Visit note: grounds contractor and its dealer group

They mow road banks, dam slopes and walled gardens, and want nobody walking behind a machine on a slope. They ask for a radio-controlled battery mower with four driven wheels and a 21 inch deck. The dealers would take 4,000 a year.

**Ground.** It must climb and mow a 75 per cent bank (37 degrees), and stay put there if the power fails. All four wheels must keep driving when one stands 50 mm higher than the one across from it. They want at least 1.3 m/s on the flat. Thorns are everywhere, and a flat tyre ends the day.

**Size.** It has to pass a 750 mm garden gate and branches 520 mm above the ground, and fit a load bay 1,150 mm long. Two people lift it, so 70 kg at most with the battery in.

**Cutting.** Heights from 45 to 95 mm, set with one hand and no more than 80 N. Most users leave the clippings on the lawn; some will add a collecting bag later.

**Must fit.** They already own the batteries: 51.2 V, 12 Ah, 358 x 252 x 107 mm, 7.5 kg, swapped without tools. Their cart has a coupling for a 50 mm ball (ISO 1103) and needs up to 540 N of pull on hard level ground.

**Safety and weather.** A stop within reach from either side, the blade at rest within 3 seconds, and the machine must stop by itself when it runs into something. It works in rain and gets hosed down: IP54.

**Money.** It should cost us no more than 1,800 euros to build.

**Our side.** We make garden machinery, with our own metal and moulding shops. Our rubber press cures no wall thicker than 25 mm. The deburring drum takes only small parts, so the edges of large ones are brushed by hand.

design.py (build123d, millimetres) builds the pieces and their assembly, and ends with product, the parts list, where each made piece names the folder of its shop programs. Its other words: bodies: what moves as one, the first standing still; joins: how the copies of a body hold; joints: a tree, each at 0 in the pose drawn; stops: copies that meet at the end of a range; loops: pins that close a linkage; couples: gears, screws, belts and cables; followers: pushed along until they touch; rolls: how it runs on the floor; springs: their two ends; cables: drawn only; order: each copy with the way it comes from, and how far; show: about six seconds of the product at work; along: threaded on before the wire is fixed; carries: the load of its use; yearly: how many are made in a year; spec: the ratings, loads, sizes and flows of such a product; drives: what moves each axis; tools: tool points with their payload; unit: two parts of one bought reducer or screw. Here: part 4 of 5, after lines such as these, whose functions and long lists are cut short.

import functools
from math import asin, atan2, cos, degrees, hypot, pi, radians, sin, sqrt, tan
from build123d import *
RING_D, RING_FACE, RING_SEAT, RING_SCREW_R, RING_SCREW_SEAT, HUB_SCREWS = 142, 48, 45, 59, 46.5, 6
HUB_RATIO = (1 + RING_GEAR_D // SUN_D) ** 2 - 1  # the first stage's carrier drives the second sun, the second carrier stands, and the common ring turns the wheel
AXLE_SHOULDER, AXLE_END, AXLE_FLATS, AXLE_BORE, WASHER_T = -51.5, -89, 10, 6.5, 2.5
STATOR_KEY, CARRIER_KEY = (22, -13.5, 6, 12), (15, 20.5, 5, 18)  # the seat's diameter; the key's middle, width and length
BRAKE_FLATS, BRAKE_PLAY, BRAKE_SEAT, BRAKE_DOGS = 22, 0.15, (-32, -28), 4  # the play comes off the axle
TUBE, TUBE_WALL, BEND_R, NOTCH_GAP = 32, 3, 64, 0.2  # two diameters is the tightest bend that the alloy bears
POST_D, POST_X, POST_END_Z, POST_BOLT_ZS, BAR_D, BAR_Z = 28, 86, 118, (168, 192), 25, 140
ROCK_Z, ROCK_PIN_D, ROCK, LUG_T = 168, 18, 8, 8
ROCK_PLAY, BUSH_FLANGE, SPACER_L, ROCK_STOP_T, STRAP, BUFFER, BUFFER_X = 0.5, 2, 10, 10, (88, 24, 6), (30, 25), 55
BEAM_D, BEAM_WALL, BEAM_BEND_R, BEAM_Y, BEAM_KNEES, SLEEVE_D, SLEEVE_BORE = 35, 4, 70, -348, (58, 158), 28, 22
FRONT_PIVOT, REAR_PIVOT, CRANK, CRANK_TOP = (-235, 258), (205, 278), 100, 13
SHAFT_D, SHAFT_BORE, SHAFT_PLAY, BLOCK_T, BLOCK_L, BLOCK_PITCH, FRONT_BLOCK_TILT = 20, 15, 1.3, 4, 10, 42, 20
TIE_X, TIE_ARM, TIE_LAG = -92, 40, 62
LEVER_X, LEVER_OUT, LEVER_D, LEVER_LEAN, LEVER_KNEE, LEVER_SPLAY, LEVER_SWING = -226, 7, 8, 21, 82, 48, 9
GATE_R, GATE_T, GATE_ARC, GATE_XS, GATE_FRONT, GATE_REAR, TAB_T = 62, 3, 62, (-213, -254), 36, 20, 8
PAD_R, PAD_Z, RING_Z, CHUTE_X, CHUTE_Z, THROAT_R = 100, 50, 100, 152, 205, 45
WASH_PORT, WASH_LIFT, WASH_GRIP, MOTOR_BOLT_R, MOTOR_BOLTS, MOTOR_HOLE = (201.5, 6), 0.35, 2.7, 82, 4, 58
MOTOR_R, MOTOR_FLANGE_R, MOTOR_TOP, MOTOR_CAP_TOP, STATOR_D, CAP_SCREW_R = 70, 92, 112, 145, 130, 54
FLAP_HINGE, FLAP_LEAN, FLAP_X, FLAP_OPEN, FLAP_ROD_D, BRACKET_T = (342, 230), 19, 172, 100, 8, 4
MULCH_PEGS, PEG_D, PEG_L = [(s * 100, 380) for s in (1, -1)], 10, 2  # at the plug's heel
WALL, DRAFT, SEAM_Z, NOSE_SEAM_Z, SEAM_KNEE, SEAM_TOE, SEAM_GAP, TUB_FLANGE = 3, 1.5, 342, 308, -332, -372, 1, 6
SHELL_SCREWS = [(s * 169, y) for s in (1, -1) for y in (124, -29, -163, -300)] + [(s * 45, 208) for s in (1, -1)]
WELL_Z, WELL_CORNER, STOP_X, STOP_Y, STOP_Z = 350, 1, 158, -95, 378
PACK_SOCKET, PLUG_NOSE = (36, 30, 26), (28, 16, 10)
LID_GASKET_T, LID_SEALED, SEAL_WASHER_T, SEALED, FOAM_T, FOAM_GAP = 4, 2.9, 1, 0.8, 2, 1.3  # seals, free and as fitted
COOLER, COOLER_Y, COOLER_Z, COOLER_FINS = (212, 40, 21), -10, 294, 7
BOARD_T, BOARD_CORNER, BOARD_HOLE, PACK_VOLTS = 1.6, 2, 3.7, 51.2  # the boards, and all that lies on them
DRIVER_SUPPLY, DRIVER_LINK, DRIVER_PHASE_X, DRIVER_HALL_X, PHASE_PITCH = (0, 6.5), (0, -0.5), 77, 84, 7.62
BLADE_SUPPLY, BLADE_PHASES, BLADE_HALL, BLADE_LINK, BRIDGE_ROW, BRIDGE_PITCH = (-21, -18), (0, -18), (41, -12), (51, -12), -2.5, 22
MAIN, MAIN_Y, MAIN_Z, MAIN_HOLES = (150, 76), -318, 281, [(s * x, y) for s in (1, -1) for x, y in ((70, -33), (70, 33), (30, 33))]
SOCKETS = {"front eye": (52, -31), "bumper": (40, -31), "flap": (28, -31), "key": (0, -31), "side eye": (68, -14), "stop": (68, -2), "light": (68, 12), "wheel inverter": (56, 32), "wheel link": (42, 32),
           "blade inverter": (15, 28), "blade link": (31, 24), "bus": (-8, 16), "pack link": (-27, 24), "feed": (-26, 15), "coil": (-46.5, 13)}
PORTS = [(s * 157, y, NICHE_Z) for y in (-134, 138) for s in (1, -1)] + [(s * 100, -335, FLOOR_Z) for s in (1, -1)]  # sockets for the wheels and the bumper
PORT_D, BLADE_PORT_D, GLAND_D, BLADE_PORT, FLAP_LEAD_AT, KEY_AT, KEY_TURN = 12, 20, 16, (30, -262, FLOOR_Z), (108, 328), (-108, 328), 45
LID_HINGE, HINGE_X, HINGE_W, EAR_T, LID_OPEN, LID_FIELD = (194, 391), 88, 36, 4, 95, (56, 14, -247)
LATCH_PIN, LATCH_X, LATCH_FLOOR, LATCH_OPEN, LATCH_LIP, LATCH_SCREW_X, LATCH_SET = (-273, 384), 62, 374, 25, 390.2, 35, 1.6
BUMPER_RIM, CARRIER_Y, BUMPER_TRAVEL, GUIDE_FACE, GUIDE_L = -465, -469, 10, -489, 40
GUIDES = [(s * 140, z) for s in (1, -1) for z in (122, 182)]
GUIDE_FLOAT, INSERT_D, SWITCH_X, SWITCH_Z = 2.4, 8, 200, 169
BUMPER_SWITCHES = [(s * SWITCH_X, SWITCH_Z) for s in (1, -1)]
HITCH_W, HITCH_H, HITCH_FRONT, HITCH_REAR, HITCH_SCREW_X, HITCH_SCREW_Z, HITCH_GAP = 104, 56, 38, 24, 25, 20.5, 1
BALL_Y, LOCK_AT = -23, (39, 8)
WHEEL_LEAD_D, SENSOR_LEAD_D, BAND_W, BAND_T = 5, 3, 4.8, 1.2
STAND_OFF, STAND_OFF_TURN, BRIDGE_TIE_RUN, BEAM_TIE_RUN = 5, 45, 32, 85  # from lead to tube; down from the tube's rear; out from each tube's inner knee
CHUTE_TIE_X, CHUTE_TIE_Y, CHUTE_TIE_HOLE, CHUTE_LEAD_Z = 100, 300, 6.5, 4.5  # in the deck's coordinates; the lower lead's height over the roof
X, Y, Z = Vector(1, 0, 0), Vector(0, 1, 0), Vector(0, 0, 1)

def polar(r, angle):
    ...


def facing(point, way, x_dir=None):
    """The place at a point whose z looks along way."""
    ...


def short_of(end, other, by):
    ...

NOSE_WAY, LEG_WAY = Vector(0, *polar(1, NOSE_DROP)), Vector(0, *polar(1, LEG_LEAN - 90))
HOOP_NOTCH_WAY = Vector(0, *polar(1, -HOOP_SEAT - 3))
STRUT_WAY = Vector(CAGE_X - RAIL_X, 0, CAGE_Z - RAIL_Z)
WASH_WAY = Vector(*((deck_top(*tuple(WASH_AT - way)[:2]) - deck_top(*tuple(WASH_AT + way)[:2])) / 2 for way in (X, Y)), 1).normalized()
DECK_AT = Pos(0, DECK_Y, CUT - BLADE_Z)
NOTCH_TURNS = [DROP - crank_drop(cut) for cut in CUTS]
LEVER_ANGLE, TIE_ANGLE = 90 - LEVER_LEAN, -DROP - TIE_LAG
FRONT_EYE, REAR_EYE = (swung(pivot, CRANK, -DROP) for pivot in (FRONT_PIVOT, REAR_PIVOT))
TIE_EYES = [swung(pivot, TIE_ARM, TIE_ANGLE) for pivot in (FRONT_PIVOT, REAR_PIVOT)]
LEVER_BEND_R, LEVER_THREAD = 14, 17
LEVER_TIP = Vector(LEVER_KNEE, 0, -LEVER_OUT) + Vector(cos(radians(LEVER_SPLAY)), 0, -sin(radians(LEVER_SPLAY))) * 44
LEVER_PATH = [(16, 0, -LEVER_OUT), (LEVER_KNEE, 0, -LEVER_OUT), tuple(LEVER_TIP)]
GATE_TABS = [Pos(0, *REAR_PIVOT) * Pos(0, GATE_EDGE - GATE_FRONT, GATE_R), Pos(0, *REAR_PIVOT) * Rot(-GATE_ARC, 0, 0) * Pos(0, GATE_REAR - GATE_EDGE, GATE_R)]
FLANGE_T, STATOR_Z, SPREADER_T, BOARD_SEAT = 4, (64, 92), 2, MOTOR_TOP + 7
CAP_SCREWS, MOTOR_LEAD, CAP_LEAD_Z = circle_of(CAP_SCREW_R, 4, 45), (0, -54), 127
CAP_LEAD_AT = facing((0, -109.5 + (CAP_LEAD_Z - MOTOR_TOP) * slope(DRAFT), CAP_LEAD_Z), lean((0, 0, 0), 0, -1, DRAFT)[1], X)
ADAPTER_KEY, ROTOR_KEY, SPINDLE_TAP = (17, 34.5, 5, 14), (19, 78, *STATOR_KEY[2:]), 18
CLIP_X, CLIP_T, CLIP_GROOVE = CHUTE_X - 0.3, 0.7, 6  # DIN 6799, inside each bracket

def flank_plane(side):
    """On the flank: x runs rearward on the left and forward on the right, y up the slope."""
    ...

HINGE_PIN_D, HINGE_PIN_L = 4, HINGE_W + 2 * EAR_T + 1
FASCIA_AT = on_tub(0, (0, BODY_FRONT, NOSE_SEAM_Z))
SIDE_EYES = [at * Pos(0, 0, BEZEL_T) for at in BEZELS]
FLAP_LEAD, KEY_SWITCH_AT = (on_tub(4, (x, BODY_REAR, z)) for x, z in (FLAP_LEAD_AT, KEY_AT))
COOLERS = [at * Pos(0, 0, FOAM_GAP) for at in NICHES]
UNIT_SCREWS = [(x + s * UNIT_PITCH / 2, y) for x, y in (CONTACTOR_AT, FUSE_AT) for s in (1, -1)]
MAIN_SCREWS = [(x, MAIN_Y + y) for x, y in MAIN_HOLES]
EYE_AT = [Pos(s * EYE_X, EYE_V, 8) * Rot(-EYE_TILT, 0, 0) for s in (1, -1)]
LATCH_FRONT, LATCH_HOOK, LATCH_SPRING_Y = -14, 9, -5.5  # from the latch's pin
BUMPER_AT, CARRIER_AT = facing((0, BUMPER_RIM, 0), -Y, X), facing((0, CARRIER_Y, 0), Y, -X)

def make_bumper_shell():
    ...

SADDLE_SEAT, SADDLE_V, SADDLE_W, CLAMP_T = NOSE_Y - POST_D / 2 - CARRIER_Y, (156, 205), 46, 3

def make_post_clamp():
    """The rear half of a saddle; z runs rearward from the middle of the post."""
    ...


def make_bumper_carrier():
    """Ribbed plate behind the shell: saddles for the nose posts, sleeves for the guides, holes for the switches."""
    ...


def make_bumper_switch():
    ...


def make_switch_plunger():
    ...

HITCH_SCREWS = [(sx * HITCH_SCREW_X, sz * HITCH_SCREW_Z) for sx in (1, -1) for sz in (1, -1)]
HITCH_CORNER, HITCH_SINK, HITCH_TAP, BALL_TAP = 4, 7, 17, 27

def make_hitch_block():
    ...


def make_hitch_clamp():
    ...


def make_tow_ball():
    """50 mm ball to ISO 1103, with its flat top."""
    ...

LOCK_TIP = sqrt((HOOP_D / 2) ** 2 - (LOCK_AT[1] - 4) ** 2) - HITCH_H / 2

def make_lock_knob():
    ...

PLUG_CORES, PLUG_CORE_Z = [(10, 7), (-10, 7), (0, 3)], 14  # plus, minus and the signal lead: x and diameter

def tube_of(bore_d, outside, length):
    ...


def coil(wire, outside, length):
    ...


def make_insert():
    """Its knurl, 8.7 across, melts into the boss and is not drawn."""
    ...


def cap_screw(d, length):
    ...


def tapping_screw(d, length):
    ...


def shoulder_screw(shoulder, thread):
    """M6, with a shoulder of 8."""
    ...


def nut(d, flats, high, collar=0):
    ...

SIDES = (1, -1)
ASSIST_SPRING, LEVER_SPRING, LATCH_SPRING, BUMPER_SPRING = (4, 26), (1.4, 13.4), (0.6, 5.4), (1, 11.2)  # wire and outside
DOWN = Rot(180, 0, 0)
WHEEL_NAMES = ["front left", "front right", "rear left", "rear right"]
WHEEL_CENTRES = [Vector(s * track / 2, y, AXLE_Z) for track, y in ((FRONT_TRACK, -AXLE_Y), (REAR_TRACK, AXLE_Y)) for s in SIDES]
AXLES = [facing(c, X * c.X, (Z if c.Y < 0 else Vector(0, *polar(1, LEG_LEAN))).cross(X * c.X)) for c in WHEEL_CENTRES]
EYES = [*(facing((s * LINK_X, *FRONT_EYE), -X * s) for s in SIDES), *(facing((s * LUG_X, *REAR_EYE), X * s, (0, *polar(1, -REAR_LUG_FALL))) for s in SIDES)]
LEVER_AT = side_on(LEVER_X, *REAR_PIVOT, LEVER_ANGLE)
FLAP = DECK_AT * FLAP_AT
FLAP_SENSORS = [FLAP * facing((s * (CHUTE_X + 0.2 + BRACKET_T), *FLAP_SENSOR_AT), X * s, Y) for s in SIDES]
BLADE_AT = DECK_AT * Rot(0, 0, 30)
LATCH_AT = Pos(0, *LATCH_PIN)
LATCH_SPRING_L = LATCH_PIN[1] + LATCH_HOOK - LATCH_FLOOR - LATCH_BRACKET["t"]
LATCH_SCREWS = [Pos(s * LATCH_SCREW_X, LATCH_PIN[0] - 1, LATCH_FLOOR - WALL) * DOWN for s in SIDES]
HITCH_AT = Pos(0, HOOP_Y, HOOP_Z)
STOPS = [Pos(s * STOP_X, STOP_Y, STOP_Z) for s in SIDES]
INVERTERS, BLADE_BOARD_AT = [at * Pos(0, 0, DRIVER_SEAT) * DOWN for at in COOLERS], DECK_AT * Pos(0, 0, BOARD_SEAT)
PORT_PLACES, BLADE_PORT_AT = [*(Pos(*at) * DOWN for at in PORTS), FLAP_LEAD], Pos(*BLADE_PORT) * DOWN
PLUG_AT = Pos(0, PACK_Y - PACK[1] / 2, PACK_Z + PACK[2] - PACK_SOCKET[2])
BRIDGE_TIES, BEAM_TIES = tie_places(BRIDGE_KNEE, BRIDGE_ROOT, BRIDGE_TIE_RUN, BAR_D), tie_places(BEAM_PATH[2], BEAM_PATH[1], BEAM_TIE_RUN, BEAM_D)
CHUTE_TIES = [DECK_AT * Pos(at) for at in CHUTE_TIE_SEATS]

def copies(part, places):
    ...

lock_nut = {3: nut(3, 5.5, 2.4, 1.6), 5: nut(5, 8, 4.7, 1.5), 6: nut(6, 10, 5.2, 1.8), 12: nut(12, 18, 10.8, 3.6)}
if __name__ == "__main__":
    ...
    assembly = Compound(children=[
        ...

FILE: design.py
        LATCH_AT * Pos(0, LATCH_SPRING_Y, LATCH_HOOK) * DOWN * coil(*LATCH_SPRING, LATCH_SPRING_L),  # Latch spring-1
        *copies(tube_of(3.5, 8, SEAL_WASHER_T), LATCH_SCREWS),  # Latch washer
        *copies(tapping_screw(3.5, 9.5), [at * Pos(0, 0, SEALED) for at in LATCH_SCREWS]),  # Latch screw

        CARRIER_AT * make_bumper_carrier(),  # Bumper carrier-1
        *copies(make_post_clamp(), [CARRIER_AT * Pos(s * POST_X, sum(SADDLE_V) / 2, SADDLE_SEAT + POST_D / 2) for s in SIDES]),  # Post clamp
        *copies(cap_screw(6, 45), [CARRIER_AT * Pos(s * POST_X, v, SADDLE_SEAT - WALL - 0.2) * DOWN for s in SIDES for v in POST_BOLT_ZS]),  # Carrier screw
        *copies(lock_nut[6], [CARRIER_AT * Pos(s * POST_X, v, SADDLE_SEAT + POST_D + CLAMP_T) for s in SIDES for v in POST_BOLT_ZS]),  # Carrier nut
        BUMPER_AT * make_bumper_shell(),  # Bumper shell-1
        *copies(make_insert(), [facing((x, GUIDE_FACE, z), Y) for x, z in GUIDES]),  # Guide insert
        *copies(shoulder_screw(GUIDE_L, 9), [facing((x, GUIDE_FACE + GUIDE_L, z), Y) for x, z in GUIDES]),  # Guide screw
        *copies(coil(*BUMPER_SPRING, CARRIER_Y - GUIDE_FACE), [facing((x, GUIDE_FACE, z), Y) for x, z in GUIDES]),  # Bumper spring
        *copies(make_bumper_switch(), [facing((x, CARRIER_Y, z), Y) for x, z in BUMPER_SWITCHES]),  # Bumper switch
        *copies(make_switch_plunger(), [facing((x, BUMPER_RIM - 22, z), Y) for x, z in BUMPER_SWITCHES]),  # Switch plunger
        *copies(nut(12, 15, 4), [*(facing((x, CARRIER_Y + WALL, z), Y, X) for x, z in BUMPER_SWITCHES), KEY_SWITCH_AT * Pos(0, 0, -WALL) * DOWN]),  # Switch nut

        HITCH_AT * make_hitch_block(),  # Hitch block-1
        HITCH_AT * make_hitch_clamp(),  # Hitch clamp-1
        *copies(cap_screw(6, 45), [HITCH_AT * facing((x, HITCH_SINK - HITCH_FRONT, z), -Y) for x, z in HITCH_SCREWS]),  # Hitch screw
        HITCH_AT * Pos(0, BALL_Y, HITCH_H / 2) * make_tow_ball(),  # Tow ball-1
        HITCH_AT * Pos(*LOCK_AT, HITCH_H / 2) * make_lock_knob(),  # Lock knob-1
    ])


# ---------------------------------------------------------------- the product
def made(name, material, finish, **more):
    return {name: {"folder": name.lower().replace(" ", "_"), "material": material, "finish": finish, **more}}


def bought(name, what, finish=None, material=None, grams=None, **more):
    given = {"finish": finish, "material": material, "grams": grams}
    return {name: {"bought": what, **{k: v for k, v in given.items() if v}, **more}}


def screw(name, size, locked=False):
    return bought(name, size + ", with locking patch" * locked, ZINC)


def thread(male, d, pitch, a, b):
    return {"male": male, "d": d, "pitch": pitch, "from": list(a), "to": list(b)}


GREY, BLACK, BLACK_PLASTIC, ORANGE, ZINC = "#8c8a8b paint", "#1b1b1d paint", "#1e1f21 plastic", "#ea6a18 plastic", "zinc steel"
TUBE_ALLOY, PLATE_ALLOY, CAST_ALLOY, STEEL = "aluminium 6063-T6", "aluminium 5052-H32", "aluminium A380", "mild steel S235"
REDUCER, STOP_BUTTON, LIMIT_SWITCH = f"two-stage planetary reducer {HUB_RATIO}:1, knurled ring, 40 N m", "emergency stop button 22 mm, 40 mm head, twist release, 1 NC 6 A IP65", "sealed plunger switch 12 mm, 1 NC 3 A IP67"
BRAKE = "spring-applied holding brake 91 x 13, 4 N m, coil 51 V 5 W"
WHEEL_MOTOR, BLADE_MOTOR = "frameless outer-rotor brushless motor 97 x 20, 51 V 250 W, 0.38 N m/A, with Hall board", "frameless brushless motor 130 x 28, 51 V 800 W, 0.135 N m/A, with Hall sensors"
KEY_SWITCH = "key switch 12 mm, off-on-start, 2 poles 60 V 2 A IP65"
PIECES = [
    *(made(name, TUBE_ALLOY, GREY) for name in ("Cage loop", "Rear hoop", "Left rail", "Right rail", "Strut", "Cross tube", "Axle bridge", "Nose post", "Nose bar", "Axle beam", "Pivot sleeve")),
    *(made(name, "aluminium 6061-T6", GREY) for name in ("Dropout", "Pivot lug", "Rock stop", "Beam strap")),
    *(made(name, PLATE_ALLOY, GREY) for name in ("Front link plate", "Rear link plate", "Spring tab", "Left guard", "Right guard")),
    made("Gate tab", PLATE_ALLOY, GREY), made("Torque plate", "alloy steel 42CrMo4", ZINC), screw("Torque screw", "ISO4762 M6x16", locked=True),
    *(bought(f"{name} plug", f"ribbed tube plug for a bore of {d:g}", BLACK_PLASTIC, "HDPE", grams) for name, d, grams in (("Tube", TUBE - 2 * TUBE_WALL, 5), ("Post", POST_D - 2 * TUBE_WALL, 4), ("Shaft", SHAFT_BORE, 2))),
    bought("Rock bush", f"flanged bush {ROCK_PIN_D} x {SLEEVE_BORE} x 22", "bronze", "sintered bronze", 21), made("Pivot pin", "steel C45", ZINC),
    bought("Pivot spacer", f"spacer ring 13 x 26 x {SPACER_L}", ZINC, STEEL, 31), bought("Pivot washer", "ISO7089 M12"), screw("Pivot bolt", "ISO4017 M12x160"), bought("Pivot nut", "ISO7040 M12"),
    bought("Rock buffer", "polyurethane buffer 30 x 25, 90 Shore A, M8 stud with locking patch", "black rubber", "TPU", 32, threads=[thread(True, 8, 1.25, (0, 0, 0), (0, 0, -ROCK_STOP_T))]),
    made("Wheel axle", "alloy steel 42CrMo4", ZINC, threads=[thread(True, 14, 1.5, (0, 0, AXLE_END), (0, 0, AXLE_SHOULDER - 4))]),
    bought("Axle washer", "washer ISO 7092 15 x 24 x 2.5", ZINC, "steel C45", 5), bought("Rotor spacer", "spacer ring 17 x 21 x 3", "steel", STEEL, 3),
    bought("Axle nut", "ISO10511 M14x1.5"), bought("Lead seal", "cable sealing sleeve 5 x 7 x 12", "black rubber", "rubber EPDM", 0.2),
    *(bought(f"{name} key", f"parallel key DIN 6885 A {w}x{w}x{length}", "steel", "steel C45", grams) for name, (*_, w, length), grams in (("Motor", STATOR_KEY, 4), ("Carrier", CARRIER_KEY, 4), ("Adapter", ADAPTER_KEY, 3))),
    bought("Brake body", BRAKE, ZINC, STEEL, 380), bought("Brake disc", BRAKE, "steel", "steel C45", 75),
    bought("Wheel stator", WHEEL_MOTOR, "copper", "electrical steel M270-35A", 720), bought("Wheel rotor", WHEEL_MOTOR, "steel", "mild steel S235", 400),
    bought("Sun gear", REDUCER, "steel", "case-hardening steel 16MnCr5", 80), bought("Planet carrier", REDUCER, "steel", "case-hardening steel 16MnCr5", 230), bought("Ring gear", REDUCER, "steel", "sintered steel", 250),
    *(bought(f"{name} bearing {part}", f"BEARING {size}, 2RS", "steel", "bearing steel 100Cr6") for name, size in (("Rotor", 6903), ("Cap", 6002), ("Cover", 6004), ("Lower", 6203), ("Upper", 6202)) for part in ("inner", "outer")),
    bought("Lip seal", "radial shaft seal 20 x 35 x 5", "black rubber", "rubber NBR", 6), bought("Hub seal", "ORING 100x2", material="rubber NBR"),
    made("Hub shell", CAST_ALLOY, BLACK), made("Hub cover", CAST_ALLOY, BLACK), screw("Cover screw", "ISO4762 M4x12", locked=True),
    made("Tyre", "rubber NR", "black rubber"), made("Tyre core", "rubber NR", "black rubber"), made("Rim ring", "PA6-GF30", ORANGE), screw("Ring screw", "ISO7380 M4x20", locked=True),
    *(made(name, STEEL, BLACK) for name in ("Cross shaft", "Front crank", "Crank", "Tie arm", "Spring seat", "Tie rod", "Lever stub")),
    made("Shaft bearing", "acetal (POM)", BLACK_PLASTIC), screw("Bearing screw", "ISO4762 M5x16"), bought("Bearing nut", "ISO7040 M5"),
    bought("Link screw", "low-head shoulder screw 8 x 5, M6 with locking patch", ZINC, "bolt steel 23MnB4", 8, threads=[thread(True, 6, 1, (0, 0, -5), (0, 0, -16))]),
    bought("Weld nut", "square weld nut DIN 928 M6", BLACK, STEEL, 3, threads=[thread(False, 6, 1, (0, 0, 0), (0, 0, 5))]),
    *(bought(f"{name} nut", "ISO7040 M6") for name in ("Link", "Stub", "Lever", "Seat", "Motor", "Carrier")),
    *(made(f"{name} spring", "stainless steel 304", "stainless steel") for name in ("Assist", "Lever", "Latch", "Bumper")),
    screw("Stub screw", "ISO4762 M6x30"), screw("Lever screw", "ISO4762 M6x35"), screw("Seat screw", "ISO4762 M6x12"), screw("Gate screw", "ISO7380 M6x10", locked=True),
    made("Lever arm", STEEL, GREY), made("Gate", STEEL, GREY),
    made("Lever rod", "alloy steel 42CrMo4", GREY, threads=[thread(True, 8, 1.25, short_of(LEVER_PATH[2], LEVER_PATH[1], LEVER_THREAD), LEVER_TIP)]),
    bought("Lever knob", "mushroom knob 45, M8", "#4a4d52 plastic", "PP", 30, threads=[thread(False, 8, 1.25, (0, 0, 0), (0, 0, 18))]),
    *(made(name, "steel DC01", GREY) for name in ("Deck", "Chute floor", "Baffle", "Rear deck lug")),
    made("Front deck lug", STEEL, GREY), made("Flap bracket", STEEL, GREY), made("Mulch plug", "PP", BLACK_PLASTIC),
    bought("Wash port", "deck wash port M12 with dust cap", BLACK_PLASTIC, "brass C360", 45, threads=[thread(True, 12, 1.75, (0, 0, 0), (0, 0, -19))]), bought("Wash port nut", "ISO7040 M12"),
    made("Motor base", CAST_ALLOY, BLACK), made("Motor housing", CAST_ALLOY, BLACK), made("Inverter plate", PLATE_ALLOY, BLACK), made("Motor cap", "PA6-GF30", BLACK_PLASTIC), screw("Motor screw", "ISO4762 M6x20"),
    *(bought(f"{name} screw", "TAPPING 3.5x9.5") for name in ("Unit", "Latch")), bought("Fascia screw", "TAPPING 2.9x9.5"),
    *(screw(f"{name} screw", size, locked=True) for name, size in (("Cap", "ISO4762 M3x10"), ("Board", "ISO4762 M3x6"), ("Cooler", "ISO7380 M4x12"))),
    bought("Blade stator", BLADE_MOTOR, "copper", "electrical steel M270-35A", 2000), bought("Blade rotor", BLADE_MOTOR, "steel", "electrical steel M270-35A", 870),
    made("Blade shaft", "alloy steel 42CrMo4", ZINC), made("Blade adapter", "steel C45", ZINC), made("Fan disc", "PP", ORANGE), bought("Drive pin", "ISO2338 6x10"),
    made("Blade", "alloy steel 42CrMo4", BLACK), made("Blade washer", STEEL, ZINC), screw("Blade bolt", "ISO4017 M10x20", locked=True),
    made("Flap", "PP", BLACK_PLASTIC), made("Flap door", "PP", BLACK_PLASTIC), bought("Door screw", "TAPPING 4.2x13"),
    made("Flap rod", "stainless steel 304", "stainless steel"), bought("Rod clip", f"DIN6799 {CLIP_GROOVE}", "stainless steel"),
    bought("Flap spring", "torsion spring 1.6 x 11.8 x 32, 19 coils, wound 80 degrees", "stainless steel", "stainless spring steel 301", 11),
    bought("Flap sensor", "Hall proximity sensor 12 V 10 mA, open collector, IP67", BLACK_PLASTIC, "PBT-GF30", 8), screw("Sensor screw", "ISO4762 M3x12", locked=True),
    bought("Flap magnet", "pot magnet 8 x 4.5, M3 stud", "nickel", STEEL, 2, threads=[thread(True, 3, 0.5, (0, 0, 0), (0, 0, 7))]), bought("Magnet nut", "ISO10511 M3"),
    made("Tub", "ABS", "#2b2c2f plastic"), screw("Tub screw", "ISO7380 M5x30"), bought("Tub nut", "ISO7040 M5"), bought("Body gasket", "closed-cell EPDM foam strip 2 x 3, self-adhesive", "black rubber", "foam", 3),
    made("Upper shell", "ASA", "#c9cbce plastic"), bought("Shell screw", "TAPPING 4.2x16"), made("Fascia", "ASA", "#77797e plastic"),
    bought("Ultrasonic sensor", "ultrasonic range sensor 40 kHz 12 V 20 mA, open collector, IP67", "#45474b plastic", "PBT-GF30", 10),
    made("Cooler", CAST_ALLOY, "aluminium"), *(made(f"{name} gasket", "foam", "black rubber") for name in ("Cooler", "Cap")), *(made(f"{name} board", "FR4", "green plastic") for name in ("Inverter", "Blade", "Main")),
    bought("Thermal pad", "thermal gap pad 21 x 16, 6 W/m K, self-adhesive", "#8fa3b5 plastic", "acrylic", 4),  # 6 thick as sold, and drawn pressed to 5
    bought("Contactor", "DC contactor 72 V 100 A, coil 12 V 3 W", BLACK_PLASTIC, "PBT-GF30 V0", 190), bought("Main fuse", "bolt-down fuse 80 V 80 A in its holder, with a fused tap of 3 A", BLACK_PLASTIC, "PBT-GF30 V0", 45),
    *(piece for name, lock, d, rating, grams in (("Lead", "Socket", PORT_D, "3 x 15 A + 7 x 1 A", 6), ("Blade", "Blade socket", BLADE_PORT_D, "2 x 45 A + 4 x 1 A", 18)) for piece in (
        bought(f"{name} socket", f"keyed panel socket M{d} x 1 with flange seal, {rating}, IP67", BLACK_PLASTIC, "PA6-GF30 V0", grams, threads=[thread(True, d, 1, (0, 0, 0), (0, 0, -9)), thread(False, d - 2, 0.75, (0, 0, 3), (0, 0, -2.5))]),
        bought(f"{name} plug", f"keyed cable plug {d - 2} with screw lock and strain relief, {rating}, IP67", BLACK_PLASTIC, "TPU", grams, threads=[thread(True, d - 2, 0.75, (0, 0, 3), (0, 0, -2.5))]),
        bought(f"{lock} nut", f"panel nut M{d} x 1", "brass", "brass C360", d / 4, threads=[thread(False, d, 1, (0, 0, 0), (0, 0, 4))]))),
    bought("Cap gland", f"GLAND M{GLAND_D}", BLACK_PLASTIC), bought("Gland nut", f"gland lock nut M{GLAND_D} x 1.5", BLACK_PLASTIC, "PA6", 1, threads=[thread(False, GLAND_D, 1.5, (0, 0, 0), (0, 0, 4))]),
    *(bought(f"{name} cable tie", f"cable tie {BAND_W} x 200 with a stand-off spacer of {STAND_OFF}, UV-stabilised", BLACK_PLASTIC, "PA6", 1.5) for name in ("Bridge", "Beam")),
    bought("Chute cable tie", f"push-mount cable tie {BAND_W} x 100 for a hole of {CHUTE_TIE_HOLE}, UV-stabilised", BLACK_PLASTIC, "PA6", 1),
    bought("Battery pack", "LiFePO4 battery pack 16S 51.2 V 12 Ah with protection board, RS-485, thermistor and fan", "#55585d plastic", "PC-ABS V0", 7500),
    bought("Pack plug", "keyed battery plug 2+4 poles 80 A", BLACK_PLASTIC, "PA6-GF30 V0", 35),
    bought("Key switch", KEY_SWITCH, "nickel", "zinc", 14, threads=[thread(True, 12, 1, (0, 0, 0), (0, 0, -12))]), bought("Safety key", KEY_SWITCH, "nickel", "brass C360", 9),

    bought("Stop switch", STOP_BUTTON, BLACK_PLASTIC, "PA6-GF30", 35, threads=[thread(True, 22, 1, (0, 0, 0), (0, 0, -16))]), bought("Stop head", STOP_BUTTON, "#e0242f plastic", "PC", 14),
    bought("Stop nut", "ring nut M22 x 1", BLACK_PLASTIC, "PA6", 2, threads=[thread(False, 22, 1, (0, 0, 0), (0, 0, 5))]),
    made("Status lens", "acrylic", "#d9dbdd plastic"), bought("Light strip", "RGB LED strip 12 V 1 W, common anode", "white plastic", "PVC", 4),
    *(bought(f"{name} washer", f"sealing washer {size} x {SEAL_WASHER_T}", "black rubber", "rubber EPDM", 0.1) for name, size in (("Seal", "4.2 x 9"), ("Tub", "5 x 12"), ("Cap", "3 x 7"), ("Latch", "3.5 x 8"), ("Stop", "22 x 29"))),
    bought("Lid gasket", "hollow EPDM sponge seal 4 x 4, self-adhesive", "black rubber", "foam", 4),
    made("Lid", "PC", "#3c3d40 plastic"), bought("Hinge pin", f"grooved pin ISO 8745 {HINGE_PIN_D}x{HINGE_PIN_L}", "stainless steel", "stainless steel 303", 4), made("Latch", "acetal (POM)", "#2b2c2f plastic"),
    made("Latch bracket", "stainless steel 304", "stainless steel"), made("Latch pin", "stainless steel 304", "stainless steel"),
    made("Bumper carrier", "PA6-GF30", BLACK_PLASTIC), made("Post clamp", "PA6-GF30", BLACK_PLASTIC), screw("Carrier screw", "ISO4762 M6x45"), made("Bumper shell", "PP", "#2a2b2d plastic"),
    bought("Guide insert", f"heat-set insert M6 x 9.5 for a hole of {INSERT_D}", "brass", "brass C360", 2, threads=[thread(False, 6, 1, (0, 0, 0), (0, 0, -9.5))]),
    bought("Guide screw", f"low-head shoulder screw 8 x {GUIDE_L}, M6 with locking patch", ZINC, "bolt steel 23MnB4", 21, threads=[thread(True, 6, 1, (0, 0, -GUIDE_L), (0, 0, -GUIDE_L - 9))]),
    bought("Bumper switch", LIMIT_SWITCH, BLACK_PLASTIC, "PBT-GF30", 9, threads=[thread(True, 12, 1, (0, 0, 0), (0, 0, 16))]), bought("Switch plunger", LIMIT_SWITCH, BLACK_PLASTIC, "acetal (POM)", 1),
    bought("Switch nut", "panel nut M12 x 1", "brass", "brass C360", 3, threads=[thread(False, 12, 1, (0, 0, 0), (0, 0, 4))]),
    made("Hitch block", "aluminium 6061-T6", BLACK), made("Hitch clamp", "aluminium 6061-T6", BLACK), screw("Hitch screw", "ISO4762 M6x45", locked=True),
    bought("Tow ball", "tow ball 50 ISO 1103, M12 stud with locking patch", BLACK, "steel C45", 600, threads=[thread(True, 12, 1.75, (0, 0, 0), (0, 0, -20))]),
    bought("Lock knob", "knob screw 27, M8", BLACK_PLASTIC, "PA6-GF30", 18, threads=[thread(True, 8, 1.25, (0, 0, 0), (0, 0, LOCK_TIP))]),
]


def one(*names, n=1):
    return [f"{name}-{n}" for name in names]


def some(name, *numbers):
    return [f"{name}-{n}" for n in numbers]


def every(name, count, first=1):
    return some(name, *range(first, first + count))


def joined(how, *pairs):
    """Joins, each written as "first copy + second copy"."""
    return [[*pair_.split(" + "), how] for pair_ in pairs]


def spot(place, x=0, y=0, z=0):
    return (place * Pos(x, y, z)).position


def way_of(place, x=0, y=0, z=1):
    return spot(place, x, y, z) - place.position


def hinge(name, on, moves, at, axis, limits=None, **more):
    return {"name": name, "type": "hinge", "on": on, "moves": moves, "at": list(at), "axis": list(axis), **({"range": list(limits)} if limits else {}), **more}


def slide(name, moves, at, axis, travel, **more):
    return {"name": name, "type": "slide", "on": "frame", "moves": moves, "at": list(at), "axis": list(axis), "range": [0, travel], **more}


def put(what, way=None, travel=40, **more):
    return {"put": [what] if isinstance(what, str) else what, **({"from": list(Vector(way).normalized()), "travel": travel} if way is not None else {}), **more}


def group(name, *steps):
    return {"group": name, "steps": list(steps)}


def lead(d, *points, finish="black rubber"):
    """A cable through (body, point) or (body, point, direction); without a direction it takes the mean of the ways from the previous point and to the next."""
    spots = [Vector(p[1]) for p in points]
    heading = lambda k: (spots[k + 1] - spots[k]).normalized() + (spots[k] - spots[k - 1]).normalized()
    return {"d": d, "finish": finish, "through": [[p[0], list(spots[k]), list((Vector(p[2]) if len(p) > 2 else heading(k)).normalized())] for k, p in enumerate(points)]}


def fixed(side, *points):
    """Points of a cable on the frame, as (x, y, z) or (x, y, z, direction), for the left side or mirrored for the right."""
    flip = lambda v: (side * tuple(v)[0], *tuple(v)[1:3])
    return [("frame", flip(p), *(flip(way) for way in p[3:])) for p in points]


def rotor_bearings(ring_, n):
    return some(f"Rotor bearing {ring_}", n, n + len(AXLES))


def torque_screws(n):
    return every("Torque screw", 2, 2 * n - 1)


def hub_fixed(n):
    return [*one("Wheel axle", "Axle washer", "Axle nut", "Lead seal", "Motor key", "Wheel stator", "Brake body", "Rotor spacer", "Carrier key", "Planet carrier", "Cap bearing inner", "Cover bearing inner", "Dropout", "Torque plate", n=n),
            *rotor_bearings("inner", n), *torque_screws(n)]


def hub_screws(name, n):
    return every(name, HUB_SCREWS, HUB_SCREWS * (n - 1) + 1)


def wheel_joins(n):
    pressed = [("Lead seal", "Wheel axle"), ("Sun gear", "Wheel rotor"), ("Ring gear", "Hub shell"), ("Cap bearing outer", "Hub shell"), ("Cover bearing outer", "Hub cover"), ("Lip seal", "Hub cover")]
    return [*([f"{a}-{n}", f"{b}-{n}", "press"] for a, b in pressed), *([c, f"Wheel rotor-{n}", "press"] for c in rotor_bearings("outer", n)), [f"Wheel stator-{n}", f"Wheel axle-{n}", "glue"],
            [f"Tyre-{n}", f"Tyre core-{n}", "overmould"]]


def torque_steps(n):
    inward = -way_of(AXLES[n - 1])
    return [put(f"Torque plate-{n}", inward, 15), put(torque_screws(n), inward, 25)]


def wheel_steps(n):
    """Every ring is pressed into its empty housing; the three housings then slide onto the axle."""
    at = AXLES[n - 1]
    out, up = way_of(at), way_of(at, 0, 1, 0)
    this = lambda *names: one(*names, n=n)
    first, second = zip(rotor_bearings("inner", n), rotor_bearings("outer", n))
    return [
        group(f"rotor {n}", put(this("Wheel rotor")), put(list(first), -out), put(this("Rotor spacer"), out, 20), put(list(second), out, 20)),
        group(f"hub {n}", put(this("Hub shell")), put(this("Cap bearing inner", "Cap bearing outer"), -out, 85), put(this("Sun gear", "Planet carrier", "Ring gear"), -out, 75)),
        group(f"cover {n}", put(this("Hub cover")), put(this("Lip seal"), out), put(this("Cover bearing inner", "Cover bearing outer"), out), put(this("Hub seal"), out, 15)),
        group(f"tyre {n}", put(this("Tyre core")), put(this("Tyre"), out, 100)),  # it is moulded over its core
        group(f"wheel {n}", put(this("Wheel axle")), put(this("Motor key"), up, 20), put(this("Wheel stator"), out, 70), put(f"@rotor {n}", out, 70), put(this("Carrier key"), path=[list(up * 4), list(out * 35)]),
              put(this("Brake body", "Brake disc"), -out, 75), put(this("Lead seal"), -out, 15), put(f"@hub {n}", out, 90), put(f"@cover {n}", -out, 62),
              put(hub_screws("Cover screw", n), -out, 20), put(f"@tyre {n}", out, 100), put(this("Rim ring"), out, 25), put(hub_screws("Ring screw", n), out, 25), put(this("Axle washer"), -out, 42)),
        put(f"@wheel {n}", out, 40), put(this("Axle nut"), -out, 21),
    ]


def on_inverter(side, x, y):
    """The end of a lead on a wheel inverter's socket."""
    return "frame", spot(INVERTERS[side < 0], x, y, BOARD_T), -way_of(INVERTERS[side < 0])


def from_inverter(n, x):
    """From the end of the inverter that faces wheel n, through the tub's wall and up past the pack."""
    side, on = SIDES[(n - 1) % 2], -1 if n < 3 else 1
    body, at, way = on_inverter(side, side * on * x, 0)
    return [(body, at, -way), *fixed(side, (133, COOLER_Y + on * (DRIVER_HALL_X + 2), 312, Z))]


def rock_loop(side):
    """Between its ties on the bridge and on the beam, a front wheel's lead lies in a loop toward the pivot, which opens and closes as the axle rocks."""
    upper, lower = BRIDGE_TIES[side < 0], BEAM_TIES[side < 0]
    return [("frame", upper.position, -way_of(upper)), *fixed(side, (85, -297, 152, (0.4, -0.5, -0.8))), ("front axle", lower.position, way_of(lower))]


def wheel_lead(n):
    """Three phases, five Hall wires and the brake's pair, from the inverter through a socket and the hollow axle to the stator."""
    at, side, front = AXLES[n - 1], SIDES[(n - 1) % 2], n < 3
    body = "front axle" if front else "frame"
    route = [(139, -110, 342), (157, -134, 327, -Z), (157, -134, 290, -Z), (156, -172, 250), (153, -240, 235)] if front else \
            [(138, 102, 342), (157, 138, 327, -Z), (157, 138, 292, -Z), (184, 160, 256), (199, 200, 236), (198, 256, 204), (188, 283, 160), (168, 299, 128)]
    axle = [(body, spot(at, z=AXLE_END - 4), way_of(at)), (body, spot(at, z=-46), way_of(at)), (body, spot(at, 0, 5, -34.8), way_of(at, 0, 13, 16)), (body, spot(at, 0, 20, -24), way_of(at, 0, 1, 0.2))]
    return lead(WHEEL_LEAD_D, *from_inverter(n, DRIVER_PHASE_X), *fixed(side, *route), *(rock_loop(side) if front else []), *axle)


def hall_lead(n):
    """From the wheel's socket the Hall wires and the brake's pair run to a plug of their own."""
    side, (x, y, z) = SIDES[(n - 1) % 2], PORTS[0 if n < 3 else 2]
    return lead(3, *from_inverter(n, DRIVER_HALL_X), *fixed(side, (x - 18, y * 0.78, z + 30), (x, y, z + 11, -Z), (x, y, z + 6, -Z)))


def brake_lead(n):
    """The brake's pair leaves the motor lead where that comes out of the axle."""
    at, body = AXLES[n - 1], "front axle" if n < 3 else "frame"
    return lead(2, (body, spot(at, 0, 12.5, -25.5), way_of(at, 0, 1, 0)), (body, spot(at, 0, 27, BRAKE_SEAT[1]), way_of(at, 0, 1, -0.8)))


def socket(name, way=Z, dx=0):
    return SOCKETS[name][0] + dx, MAIN_Y + SOCKETS[name][1], MAIN_Z + BOARD_T, way


def on_blade_board(at, way, dx=0, high=0):
    return "deck", spot(BLADE_BOARD_AT, at[0] + dx, at[1], BOARD_T + high), way


def inverter_leads(s):
    """Plus and minus of 2.5 mm2, and the link."""
    run = lambda z, y: [(78, -266, z - 8), (133, -205, z, Y), (133, y - 35, z, Y), (132.5, y, 316, -Z)]
    return [*(lead(3.6, *fixed(s, socket("wheel inverter", dx=2.5 * k), *run(346 + 2 * k, COOLER_Y + 2.5 * k)), on_inverter(s, DRIVER_SUPPLY[0] + 2.5 * k * s, DRIVER_SUPPLY[1]), finish=colour) for k, colour in POLES),
            lead(3, *fixed(s, socket("wheel link"), *run(352, COOLER_Y + 7)), on_inverter(s, *DRIVER_LINK))]


def blade_leads():
    """Plus and minus of 4 mm2 and the link lie in one sheath, which hangs from the plug to the gland in a loop that takes the deck's lift; three phases and the Hall wires go down to the stator."""
    x, y, z = BLADE_PORT
    in_gland = lambda u, v, depth: ("deck", spot(CAP_LEAD, u, v, depth), -way_of(CAP_LEAD))
    to_stator = lambda u, v: [("deck", spot(DECK_AT, MOTOR_LEAD[0] + u, MOTOR_LEAD[1] + v, height), -Z) for height in (MOTOR_TOP, STATOR_Z[1] + 7)]
    return [
        lead(9, *fixed(1, (x, y, z + 6, -Z), (x, y, z - 24, -Z)), ("deck", (-8, -176, 169), (-0.25, 1, 0.2)), in_gland(0, 0, 27), in_gland(0, 0, -8)),
        *(lead(3.8, *fixed(1, socket("blade inverter", dx=3.6 * k), (22 + 3 * k, -276, 322), (x + 2 * k, y + 1, z + 24, -Z), (x + 2 * k, y + 1, z + 6, -Z)), finish=colour) for k, colour in POLES),
        lead(3, *fixed(1, socket("blade link"), (31, -279, 308, Y), (x, y - 2.5, z + 6, -Z))),
        *(lead(3.8, in_gland(-2 * k, -1, -8), on_blade_board(BLADE_SUPPLY, Y, -3.6 * k, 4), finish=colour) for k, colour in POLES),
        lead(3, in_gland(0, 2.5, -8), ("deck", spot(DECK_AT, 20, -42, 136)), ("deck", spot(DECK_AT, 40, -22, 138)), on_blade_board(BLADE_LINK, -Z)),
        *(lead(4, on_blade_board(BLADE_PHASES, -Y, 5.7 * k, 9), *to_stator(4.2 * k, 1.5)) for k in (-1, 0, 1)),
        lead(3, on_blade_board(BLADE_HALL, Z), ("deck", spot(DECK_AT, 28, -22, 138)), ("deck", spot(DECK_AT, 8, -48, 134)), *to_stator(0, -3.5)),
    ]


def pack_lead(core, *points, **more):
    x, d = PLUG_CORES[core]
    return lead(d, *(("frame", spot(PLUG_AT, x, y, PLUG_CORE_Z), -Y) for y in (PACK_SOCKET[1] - 4, 0)), *fixed(1, *points), **more)


def into_bus(k):
    """Level into one pole of the main board's inlet."""
    x, y, z, way = socket("bus", -Y, 5.45 * k)
    return (x, y + 27, z + 5, way), (x, y, z + 5, way)


def sensor_leads(s):
    eye, side_eye = FASCIA_AT * EYE_AT[s < 0], SIDE_EYES[s < 0]
    return [
        lead(3, *fixed(s, socket("front eye"), (68, -346, 299, X), (98, -347, 290)), ("frame", spot(eye, z=-15), way_of(eye))),
        lead(3, *fixed(s, socket("side eye"), (88, -322, 318)), ("frame", spot(side_eye, z=-15), way_of(side_eye))),
        lead(3, *fixed(s, socket("stop"), (95, -280, 345), (138, -200, 345), (150, -135, 336), (156, -108, 330, Y), (STOP_X, STOP_Y, STOP_Z - 34, Z))),
        lead(3, *fixed(s, socket("light"), (92, -272, 352), (134, -200, 356), (136, -90, 358, Y), (146, -20, 360)), ("frame", spot(flank_plane(s).location, s * 5, -19, -WALL - 4.5), (s * 0.6, 0.3, 0.75))),
        lead(3, *fixed(s, socket("bumper"), (66, -337, 312, X), (100, -335, 282, -Z), (100, -335, 246, -Z), (122, -372, 216), (165, -405, 190), (SWITCH_X, -425, SWITCH_Z, -Y), (SWITCH_X, CARRIER_Y + 26, SWITCH_Z, -Y))),
    ]


POLES, PAST_PACK = ((1, "red plastic"), (-1, "black rubber")), [(40, -320, 340), (128, -225, 362), (134, -150, 366, Y), (134, 140, 364, Y), (112, 176, 338)]


def flap_lead(s):
    """From the plug each lead swings to the chute's left tie in a loop that takes the deck's lift; the right one runs on across the roof."""
    sensor, high = FLAP_SENSORS[s > 0], CHUTE_LEAD_Z + SENSOR_LEAD_D * (s > 0)
    on_roof = lambda tie, x, y, way: ("deck", spot(CHUTE_TIES[tie], x, y, high), way)
    port = [("frame", spot(FLAP_LEAD, s * SENSOR_LEAD_D / 2, 0, z), way_of(FLAP_LEAD)) for z in (-11, 24)]
    loop = [on_roof(0, -s * 32, -15, (s * 0.6, 0.8, -0.1)), on_roof(0, 0, 0, X * s)]
    roof = [*([on_roof(1, 0, 0, -X)] if s < 0 else []), on_roof(s < 0, s * 18, 2, (s, 0.2, 0))]
    return lead(SENSOR_LEAD_D, *fixed(s, socket("flap")), *fixed(1, *PAST_PACK), *port, *loop, *roof, ("deck", (s * 160, 345, 248)), ("deck", spot(sensor, 16, 0, 5), way_of(sensor, -1, 0, 0)))


CAP_LEAD = DECK_AT * CAP_LEAD_AT
UP_LEVER, OVER_LEVER = way_of(LEVER_AT, 1, 0, 0), way_of(LEVER_AT, 0, 1, 0)
SPLAY_WAY = way_of(LEVER_AT, *(LEVER_TIP - Vector(LEVER_PATH[1])).normalized())
FLAP_OUT = way_of(FLAP)
FOUR = range(1, 5)

BODIES = {
    "frame": ["Cage loop-1"],
    "front axle": [*one("Axle beam", "Pivot sleeve", "Rock stop", "Beam strap"), *every("Rock bush", 2), *every("Rock buffer", 2), *every("Beam cable tie", 2), *hub_fixed(1), *hub_fixed(2)],
    **{f"{name} wheel": [*one("Hub shell", "Hub cover", "Ring gear", "Cap bearing outer", "Cover bearing outer", "Lip seal", "Hub seal", "Tyre", "Tyre core", "Rim ring", n=n), *hub_screws("Cover screw", n), *hub_screws("Ring screw", n)] for n, name in zip(FOUR, WHEEL_NAMES)},
    **{f"{name} rotor": [*one("Wheel rotor", "Sun gear", "Brake disc", n=n), *rotor_bearings("outer", n)] for n, name in zip(FOUR, WHEEL_NAMES)},
    "front cranks": ["Cross shaft-1", *every("Shaft plug", 2), *every("Front crank", 2), *every("Weld nut", 2), *every("Tie arm", 2), *some("Link screw", 1, 2, 5), "Link nut-1"],
    "rear cranks": ["Cross shaft-2", "Shaft plug-3", *every("Crank", 2), "Tie arm-3", "Link screw-6", "Link nut-2", *one("Lever stub", "Spring seat", "Stub screw", "Stub nut", "Seat screw", "Seat nut", "Lever spring")],
    "tie rod": ["Tie rod-1"],
    "lever": one("Lever arm", "Lever rod", "Lever knob", "Lever screw", "Lever nut"),
    "deck": [*one("Deck", "Chute floor", "Baffle", "Mulch plug", "Blade board", "Wash port", "Wash port nut", "Motor base", "Motor housing", "Inverter plate", "Motor cap", "Cap gasket", "Cap gland", "Gland nut", "Blade stator", "Lower bearing outer", "Upper bearing outer", "Flap rod"),
             *(c for name in ("Front deck lug", "Rear deck lug", "Flap bracket", "Flap spring", "Flap sensor", "Rod clip", "Chute cable tie") for c in every(name, 2)), *(c for name in ("Cap screw", "Cap washer", "Sensor screw") for c in every(name, 4)),
             *every("Motor screw", MOTOR_BOLTS), *every("Motor nut", MOTOR_BOLTS), *every("Link screw", 2, 3), *every("Weld nut", 2, 3), *every("Thermal pad", 3, 5), *every("Board screw", 4, 9)],
    "blade": [*one("Blade shaft", "Blade rotor", "Lower bearing inner", "Upper bearing inner", "Blade adapter", "Fan disc", "Blade", "Blade washer", "Blade bolt", "Adapter key"), *every("Drive pin", 2), "Motor key-5"],
    "flap": [*one("Flap", "Flap door"), *every("Door screw", 4), *every("Flap magnet", 2), *every("Magnet nut", 2)],
    "lid": ["Lid-1"],
    "key": ["Safety key-1"],
    "latch": one("Latch", "Latch pin"),
    "bumper": ["Bumper shell-1", *every("Guide insert", 4), *every("Guide screw", 4)],
    **{f"{side} bumper switch": [f"Switch plunger-{n}"] for n, side in ((1, "left"), (2, "right"))},
    **{f"{side} stop button": [f"Stop head-{n}"] for n, side in ((1, "left"), (2, "right"))},
}

JOINS = [
    # TIG on the aluminium, MAG on the steel
    *([c, "Cage loop-1", "weld"] for c in [*one("Rear hoop", "Left rail", "Right rail", "Axle bridge"), *every("Strut", 4), *every("Nose post", 2), *every("Front link plate", 2), *every("Rear link plate", 2), *every("Gate tab", 2), *every("Dropout", 2, 3)]),
    *([f"Strut-{n}", c, "weld"] for n in FOUR for c in ("Left rail-1" if n < 3 else "Right rail-1", f"Cross tube-{2 - n % 2}")),
    *joined("weld", "Nose bar-1 + Nose post-1", "Nose bar-1 + Nose post-2", "Pivot lug-1 + Nose bar-1", "Pivot lug-2 + Axle bridge-1", "Spring tab-1 + Cross tube-2", "Left guard-1 + Left rail-1", "Right guard-1 + Right rail-1",
            "Pivot sleeve-1 + Axle beam-1", "Rock stop-1 + Axle beam-1", "Beam strap-1 + Axle beam-1", "Dropout-1 + Axle beam-1", "Dropout-2 + Axle beam-1", "Spring seat-1 + Lever stub-1", "Lever rod-1 + Lever arm-1", "Baffle-1 + Chute floor-1"),
    *([c, "Cross shaft-1", "weld"] for c in [*every("Front crank", 2), *every("Tie arm", 2)]), *([c, "Cross shaft-2", "weld"] for c in [*every("Crank", 2), "Tie arm-3"]),
    *([c, host, "weld"] for c, host in zip(every("Weld nut", 4), [*every("Front crank", 2), *every("Rear deck lug", 2)])),
    *([c, "Deck-1", "weld"] for c in ["Chute floor-1", *every("Front deck lug", 2), *every("Rear deck lug", 2), *every("Flap bracket", 2)]),
    *(join for n in FOUR for join in wheel_joins(n)),
    *([c, host, "press"] for host, held in (("Cage loop-1", every("Tube plug", 2)), ("Nose post-1", ["Post plug-1"]), ("Nose post-2", ["Post plug-2"]), ("Cross shaft-1", every("Shaft plug", 2)), ("Cross shaft-2", ["Shaft plug-3"]),
                                           ("Pivot sleeve-1", every("Rock bush", 2)), ("Motor housing-1", one("Upper bearing outer")), ("Motor base-1", one("Lower bearing outer")),
                                           ("Blade shaft-1", one("Blade rotor", "Lower bearing inner", "Upper bearing inner")), ("Blade adapter-1", [*every("Drive pin", 2), "Fan disc-1"]),
                                           ("Upper shell-1", every("Hinge pin", 2)), ("Latch-1", ["Latch pin-1"])) for c in held),
    *([c, "Bumper shell-1", "press"] for c in every("Guide insert", 4)),  # they are set in hot
    *([f"{a}-{n}", b or f"Status lens-{n}", "glue"] for n in (1, 2) for a, b in (("Status lens", "Upper shell-1"), ("Light strip", None))),
    *([f"Ultrasonic sensor-{n}", host, "glue"] for n, host in zip(FOUR, [*some("Fascia", 1, 1), *some("Tub", 1, 1)])),
    *([f"Thermal pad-{n}", sink, "glue"] for n, sink in enumerate([*some("Cooler", 1, 1, 2, 2), *some("Inverter plate", 1, 1, 1)], 1)),
    # Stators are bonded with heat-proof retaining compound; fascia, inverter plate and the blade motor's base are bedded in sealant.
    *joined("glue", "Blade stator-1 + Motor housing-1", "Motor base-1 + Motor housing-1", "Inverter plate-1 + Motor housing-1", "Fascia-1 + Tub-1", "Body gasket-1 + Tub-1", "Lid gasket-1 + Upper shell-1"),
    *([c, host, how] for name, host, how in (("Bridge", "Axle bridge-1", "tie"), ("Beam", "Axle beam-1", "tie"), ("Chute", "Deck-1", "snap")) for c in every(f"{name} cable tie", 2)),
    ["Pack plug-1", "Battery pack-1", "press"],  # a catch on the plug holds it
    ["Battery pack-1", "Tub-1", "rests"], ["Mulch plug-1", "Chute floor-1", "rests"], ["Hitch block-1", "Rear hoop-1", "clamp"], ["Hitch clamp-1", "Rear hoop-1", "clamp"],
]

JOINTS = [
    hinge("rock", "frame", "front axle", (0, BEAM_Y, ROCK_Z), Y, (-ROCK, ROCK), holds_by="load"),
    *(hinge(f"{name} {part}", "front axle" if at.Y < 0 else "frame", f"{name} {part}", at, X) for name, at in zip(WHEEL_NAMES, WHEEL_CENTRES) for part in ("wheel", "rotor")),
    hinge("lift", "frame", "rear cranks", (0, *REAR_PIVOT), X, (NOTCH_TURNS[-1], NOTCH_TURNS[0]), after={"lever": LEVER_SWING}, holds_by=["Lever rod-1", "Gate-1"]),
    hinge("lever", "rear cranks", "lever", LEVER_AT.position, OVER_LEVER, (0, LEVER_SWING)),
    hinge("front cranks", "frame", "front cranks", (0, *FRONT_PIVOT), X),
    hinge("deck", "rear cranks", "deck", (0, *REAR_EYE), X),
    hinge("tie rod", "rear cranks", "tie rod", (TIE_X, *TIE_EYES[1]), X),
    hinge("blade", "deck", "blade", spot(DECK_AT, z=PAD_Z), -Z),
    hinge("flap", "deck", "flap", FLAP.position, X, (0, FLAP_OPEN)),
    hinge("latch", "frame", "latch", LATCH_AT.position, X, (0, LATCH_OPEN)),
    hinge("lid", "frame", "lid", (0, *LID_HINGE), -X, (0, LID_OPEN), after={"latch": LATCH_OPEN}, holds_by="hand"),
    hinge("key", "frame", "key", KEY_SWITCH_AT.position, -way_of(KEY_SWITCH_AT), (-KEY_TURN, KEY_TURN), holds_by=one("Safety key", "Key switch")),
    slide("bumper", "bumper", (0, CARRIER_Y, 152), Y, BUMPER_TRAVEL),
    *(slide(f"{side} bumper switch", f"{side} bumper switch", (x, CARRIER_Y, z), Y, BUMPER_TRAVEL) for side, (x, z) in zip(("left", "right"), BUMPER_SWITCHES)),
    *(slide(f"{side} stop button", f"{side} stop button", at.position, -Z, 4, holds_by=one("Stop head", "Stop switch", n=n)) for n, side, at in zip((1, 2), ("left", "right"), STOPS)),
]

ORDER = [
    put("Cage loop-1"), put("Rear hoop-1", HOOP_NOTCH_WAY, 70), *(put(one("Front link plate", "Rear link plate", n=n), X * s) for n, s in zip((1, 2), SIDES)),
    *(put(every("Strut", 2, first), (-s * STRUT_WAY.X, 0, -STRUT_WAY.Z), 30) for s, first in ((1, 1), (-1, 3))), put(every("Cross tube", 2), -Z, 110),
    put("Axle bridge-1", -Z), *(put(f"{side} rail-1", (-s * STRUT_WAY.X, 0, -STRUT_WAY.Z), 40) for side, s in (("Left", 1), ("Right", -1))),
    put(every("Nose post", 2), -Z), put("Nose bar-1", -Z), put("Pivot lug-1", Z, 20), put("Pivot lug-2", -Z),
    put("Spring tab-1", -Z), put("Dropout-3", X), put("Dropout-4", -X), put(every("Gate tab", 2), -X), put("Left guard-1", X, 70), put("Right guard-1", -X, 70), put(every("Tube plug", 2), LEG_WAY, 20), put(every("Post plug", 2), -Z, 20),
    *torque_steps(3), *torque_steps(4),
    group("front axle", put("Axle beam-1"), put("Pivot sleeve-1", Y, 100), put("Rock stop-1", -Z), put("Beam strap-1", Z), put("Dropout-1", X), put("Dropout-2", -X), *torque_steps(1), *torque_steps(2),
          put("Rock bush-1", -Y), put("Rock bush-2", Y), put("Pivot pin-1", -Y, 110), put(every("Rock buffer", 2), Z)),
    put("@front axle", -Z, 120), put("Pivot spacer-1", path=[[0, 0, 32], [0, 40, 0], [0, 0, 150]]), put("Pivot washer-2", -Z, 60),
    put("Pivot washer-1", -Y, 20), put("Pivot bolt-1", -Y, 170), put("Pivot washer-3", Y), put("Pivot nut-1", Y),
    *(group(f"{name.lower()} {n}", put(f"{name}-{n}"), put(f"Weld nut-{n + first}", -way_of(EYES[n + first - 1]), 20)) for name, first in (("Front crank", 0), ("Rear deck lug", 2)) for n in (1, 2)),
    *(step for n, name, cranks, arms in ((1, "front", ["@front crank 1", "@front crank 2"], some("Tie arm", 1, 2)), (2, "rear", every("Crank", 2), ["Tie arm-3"])) for step in (
        group(f"{name} cranks", put(f"Cross shaft-{n}"), put(cranks[0], X), put(cranks[1], -X), put(arms, (0, *polar(1, TIE_ANGLE))), put(f"Shaft bearing-{2 * n - 1}", X, 20), put(f"Shaft bearing-{2 * n}", -X, 20)),
        put(f"@{name} cranks", -Z, 160),
        *(put(every(f"Bearing {part}", 2, 4 * n - 2 - s), X * s * way, travel) for s in SIDES for part, way, travel in (("screw", 1, 17), ("nut", -1, 10))))),
    put(some("Shaft plug", 1, 3), X, 20), put("Shaft plug-2", -X, 20), put("Tie rod-1", -X, 20), put(every("Link screw", 2, 5), -X, 25), put(every("Link nut", 2), X, 20), put("Assist spring-1", X, 25),
    group("lever stub", put("Lever stub-1"), put("Spring seat-1", -UP_LEVER), put("Seat screw-1", -X), put("Seat nut-1", X, 15)),
    put("@lever stub", -X, 70), put("Stub screw-1", OVER_LEVER), put("Stub nut-1", -OVER_LEVER, 20), put("Lever spring-1", -X, 15),
    group("lever", put("Lever arm-1"), put("Lever rod-1", X)), put("@lever", -X), put("Lever screw-1", OVER_LEVER), put("Lever nut-1", -OVER_LEVER, 15),
    put("Gate-1", path=[list(UP_LEVER * (LEVER_KNEE - GATE_R - GATE_T)), [6, 0, 0], list(SPLAY_WAY * 70)]), *(put(every("Gate screw", 2, first), way_of(at), 15) for at, first in zip(GATE_TABS, (1, 3))), put("Lever knob-1", SPLAY_WAY, 25),
    put("Hitch block-1", path=[[0, -16, 0], [0, 0, 70]]), put("Hitch clamp-1", Y, 30), put(every("Hitch screw", 4), -Y, 50), put("Tow ball-1", Z, 30), put("Lock knob-1", Z, 25),
    *(group(f"cooler {n}", put(f"Cooler-{n}"), put(every("Thermal pad", 2, 2 * n - 1), -way_of(at)), put(f"Inverter board-{n}", -way_of(at)), put(every("Board screw", 4, 4 * n - 3), -way_of(at), 20),
            put(f"Cooler gasket-{n}", -way_of(at), 10)) for n, at in zip((1, 2), COOLERS)),

    group("tub", put("Tub-1"), put("Fascia-1", way_of(FASCIA_AT), 20), put(every("Fascia screw", 2), -way_of(FASCIA_AT), 15), put(every("Ultrasonic sensor", 2), way_of(FASCIA_AT * EYE_AT[0]), 25),
          *(put(f"Ultrasonic sensor-{n}", way_of(at), 25) for n, at in zip((3, 4), SIDE_EYES)),
          put([*every("Lead socket", len(PORTS)), "Blade socket-1"], -Z, 15), put([*every("Socket nut", len(PORTS)), "Blade socket nut-1"], Z, 10), put(f"Lead socket-{len(PORT_PLACES)}", way_of(FLAP_LEAD), 15), put(f"Socket nut-{len(PORT_PLACES)}", -way_of(FLAP_LEAD), 10),
          put(one("Key switch", "Safety key"), way_of(KEY_SWITCH_AT), 30), put("Switch nut-3", -way_of(KEY_SWITCH_AT), 22),
          *(step for n, at in zip((1, 2), COOLERS) for step in (put(f"@cooler {n}", way_of(at), 45), put(every("Cooler screw", 4, 4 * n - 3), -way_of(at), 20))),
          put(one("Main board", "Contactor", "Main fuse"), Z, 80), put(every("Unit screw", len(UNIT_SCREWS + MAIN_SCREWS)), Z, 70)),
    put("@tub", Z, 150), put(every("Tub washer", 4), Z, 80), put(every("Tub screw", 4), Z, 80), put(every("Tub nut", 4), -Z, 12), put("Body gasket-1", Z, 50),
    group("latch", put("Latch bracket-1"), put("Latch spring-1", Z), put("Latch-1", Z), put("Latch pin-1", X, 130)),
    group("shell", put("Upper shell-1"), put(every("Stop washer", 2), Z, 10), put([*every("Stop switch", 2), *every("Stop head", 2)], Z, 45), put(every("Stop nut", 2), -Z, 40),
          *(put(f"{name}-{n}", -flank_plane(s).z_dir, 20) for name in ("Status lens", "Light strip") for n, s in zip((1, 2), SIDES)), put("Lid gasket-1", Z), put("Lid-1", Z), put("Hinge pin-1", X, 50), put("Hinge pin-2", -X, 50),
          put("@latch", Z), put(every("Latch washer", 2), -Z, 10), put(every("Latch screw", 2), -Z, 20)),
    put("Battery pack-1", Z, 120), put("Pack plug-1", Z, 50), put("@shell", Z, 120),
    *(put(every(name, len(SHELL_SCREWS)), Z, 65) for name in ("Seal washer", "Shell screw")),
    *(put(f"{name}-{n}", path=[[0, 0, -110], [s * 250, 0, 0]]) for n, s in enumerate(SIDES, len(SHELL_SCREWS) + 1) for name in ("Seal washer", "Shell screw")),
    group("carrier", put("Bumper carrier-1"), put([*every("Bumper switch", 2), *every("Switch plunger", 2)], -Y), put(every("Switch nut", 2), Y)),
    put("@carrier", -Y, 60), put(every("Post clamp", 2), Y, 20), put(every("Carrier screw", 4), -Y, 90), put(every("Carrier nut", 4), Y, 15),
    group("bumper", put("Bumper shell-1"), put(every("Guide insert", 4), Y, 30)),
    put(every("Bumper spring", 4), -Y, 20), put("@bumper", -Y, 50), put(every("Guide screw", 4), Y, GUIDE_L + 13),
    group("rotor", put("Blade shaft-1"), put("Motor key-5", way_of(BLADE_AT, 0, 1, 0), 15), put("Blade rotor-1", Z, 50), put(one("Upper bearing inner", "Upper bearing outer"), Z, 20), put(one("Lower bearing inner", "Lower bearing outer"), -Z, 50),
          put("Adapter key-1", way_of(BLADE_AT, 0, 1, 0), 15)),
    group("cap", put("Motor cap-1"), put("Cap gland-1", way_of(CAP_LEAD), 15), put("Gland nut-1", -way_of(CAP_LEAD), 10)),
    group("blade motor", put("Motor housing-1"), put("Blade stator-1", -Z, 60), put("@rotor", -Z, 70), put("Motor base-1", -Z, 60), put("Inverter plate-1", Z), put(every("Thermal pad", 3, 5), Z), put("Blade board-1", Z), put(every("Board screw", 4, 9), Z, 15),
          put("Cap gasket-1", Z), put("@cap", Z), put(every("Cap washer", 4), Z), put(every("Cap screw", 4), Z)),
    group("deck", put("Deck-1"), put("Chute floor-1", -Z), put("Baffle-1", -Y, 30), put(every("Front deck lug", 2), Z), put("@rear deck lug 1", X), put("@rear deck lug 2", -X), put("Flap bracket-1", -X), put("Flap bracket-2", X), put(every("Chute cable tie", 2), Z, 15),
          put("Wash port-1", WASH_WAY, 25), put("Wash port nut-1", -WASH_WAY, 20), put("@blade motor", Z, 70), put(every("Motor screw", MOTOR_BOLTS), Z, 110), put(every("Motor nut", MOTOR_BOLTS), -Z, 20),
          *(put(what, way_of(at), 20) for n, at in zip((1, 2), FLAP_SENSORS) for what in (f"Flap sensor-{n}", every("Sensor screw", 2, 2 * n - 1)))),
    put("@deck", -Z, 280),
    *(put(f"Link screw-{n}", path=[[-25 * s, 0, 0], [0, -85, 0], [0, 0, -200]]) for n, s in zip((1, 2), SIDES)), put("Link screw-3", X, 25), put("Link screw-4", -X, 25),
    put("Mulch plug-1", path=[[0, 0, PEG_L + 0.3], [0, 220, 0]]),
    group("door", put("Flap door-1"), put(every("Flap magnet", 2), -FLAP_OUT, 12), put(every("Magnet nut", 2), FLAP_OUT, 10)),
    group("flap", put("Flap-1"), put("@door", -FLAP_OUT, 60), put(every("Door screw", 4), -FLAP_OUT, 60), put(every("Flap spring", 2), -FLAP_OUT, 40)),
    put("@flap", FLAP_OUT, 70), put("Flap rod-1", X, 360), put(every("Rod clip", 2), -FLAP_OUT, 20),
    *(step for n in FOUR for step in wheel_steps(n)),
    put([*every("Lead plug", len(PORTS)), "Blade plug-1"], -Z, 10), put(f"Lead plug-{len(PORT_PLACES)}", way_of(FLAP_LEAD), 10),
    put([*every("Bridge cable tie", 2), *every("Beam cable tie", 2)], in_place="tied"),
    group("adapter", put("Blade adapter-1"), put("Fan disc-1", Z), put(every("Drive pin", 2), -Z, 15)),
    put("@adapter", -Z, 50), put("Blade-1", -Z), put("Blade washer-1", -Z), put("Blade bolt-1", -Z),
]

product = {
    "name": "Remote-controlled four-wheel-drive mower",
    "yearly": 4000,
    "pieces": {name: entry for piece in PIECES for name, entry in piece.items()},
    "bodies": BODIES,
    "joins": JOINS,
    "joints": JOINTS,
    "stops": [
        *({"joint": "rock", "at": s * ROCK, "between": [f"Rock buffer-{n}", "Axle bridge-1"]} for n, s in zip((2, 1), SIDES)),
        *({"joint": "lift", "at": NOTCH_TURNS[k], "between": ["Lever rod-1", "Gate-1"]} for k in (0, -1)),
        *({"joint": joint, "at": at, "between": one(*between)} for joint, at, *between in (
            ("lever", 0, "Lever rod", "Gate"), ("lever", LEVER_SWING, "Lever rod", "Gate"), ("flap", 0, "Flap door", "Deck"), ("flap", FLAP_OPEN, "Flap", "Flap bracket"), ("latch", 0, "Latch", "Latch bracket"), ("latch", LATCH_OPEN, "Latch", "Upper shell"),
            ("lid", 0, "Lid", "Upper shell"), ("lid", LID_OPEN, "Lid", "Upper shell"), ("bumper", 0, "Guide screw", "Bumper carrier"), ("bumper", BUMPER_TRAVEL, "Bumper shell", "Bumper carrier"))),
    ],
    "loops": [{"between": ["deck", "front cranks"], "at": [0, *FRONT_EYE], "axis": list(X)}, {"between": ["tie rod", "front cranks"], "at": [TIE_X, *TIE_EYES[0]], "axis": list(X)}],
    "couples": [{"follows": f"{name} rotor", "drive": f"{name} wheel", "ratio": -HUB_RATIO, "between": one("Sun gear", "Ring gear", n=n), "unit": True} for n, name in zip(FOUR, WHEEL_NAMES)],
    "followers": [{"joint": f"{side} bumper switch", "between": [f"Switch plunger-{n}", "Bumper shell-1"], "toward": -1} for n, side in ((1, "left"), (2, "right"))],
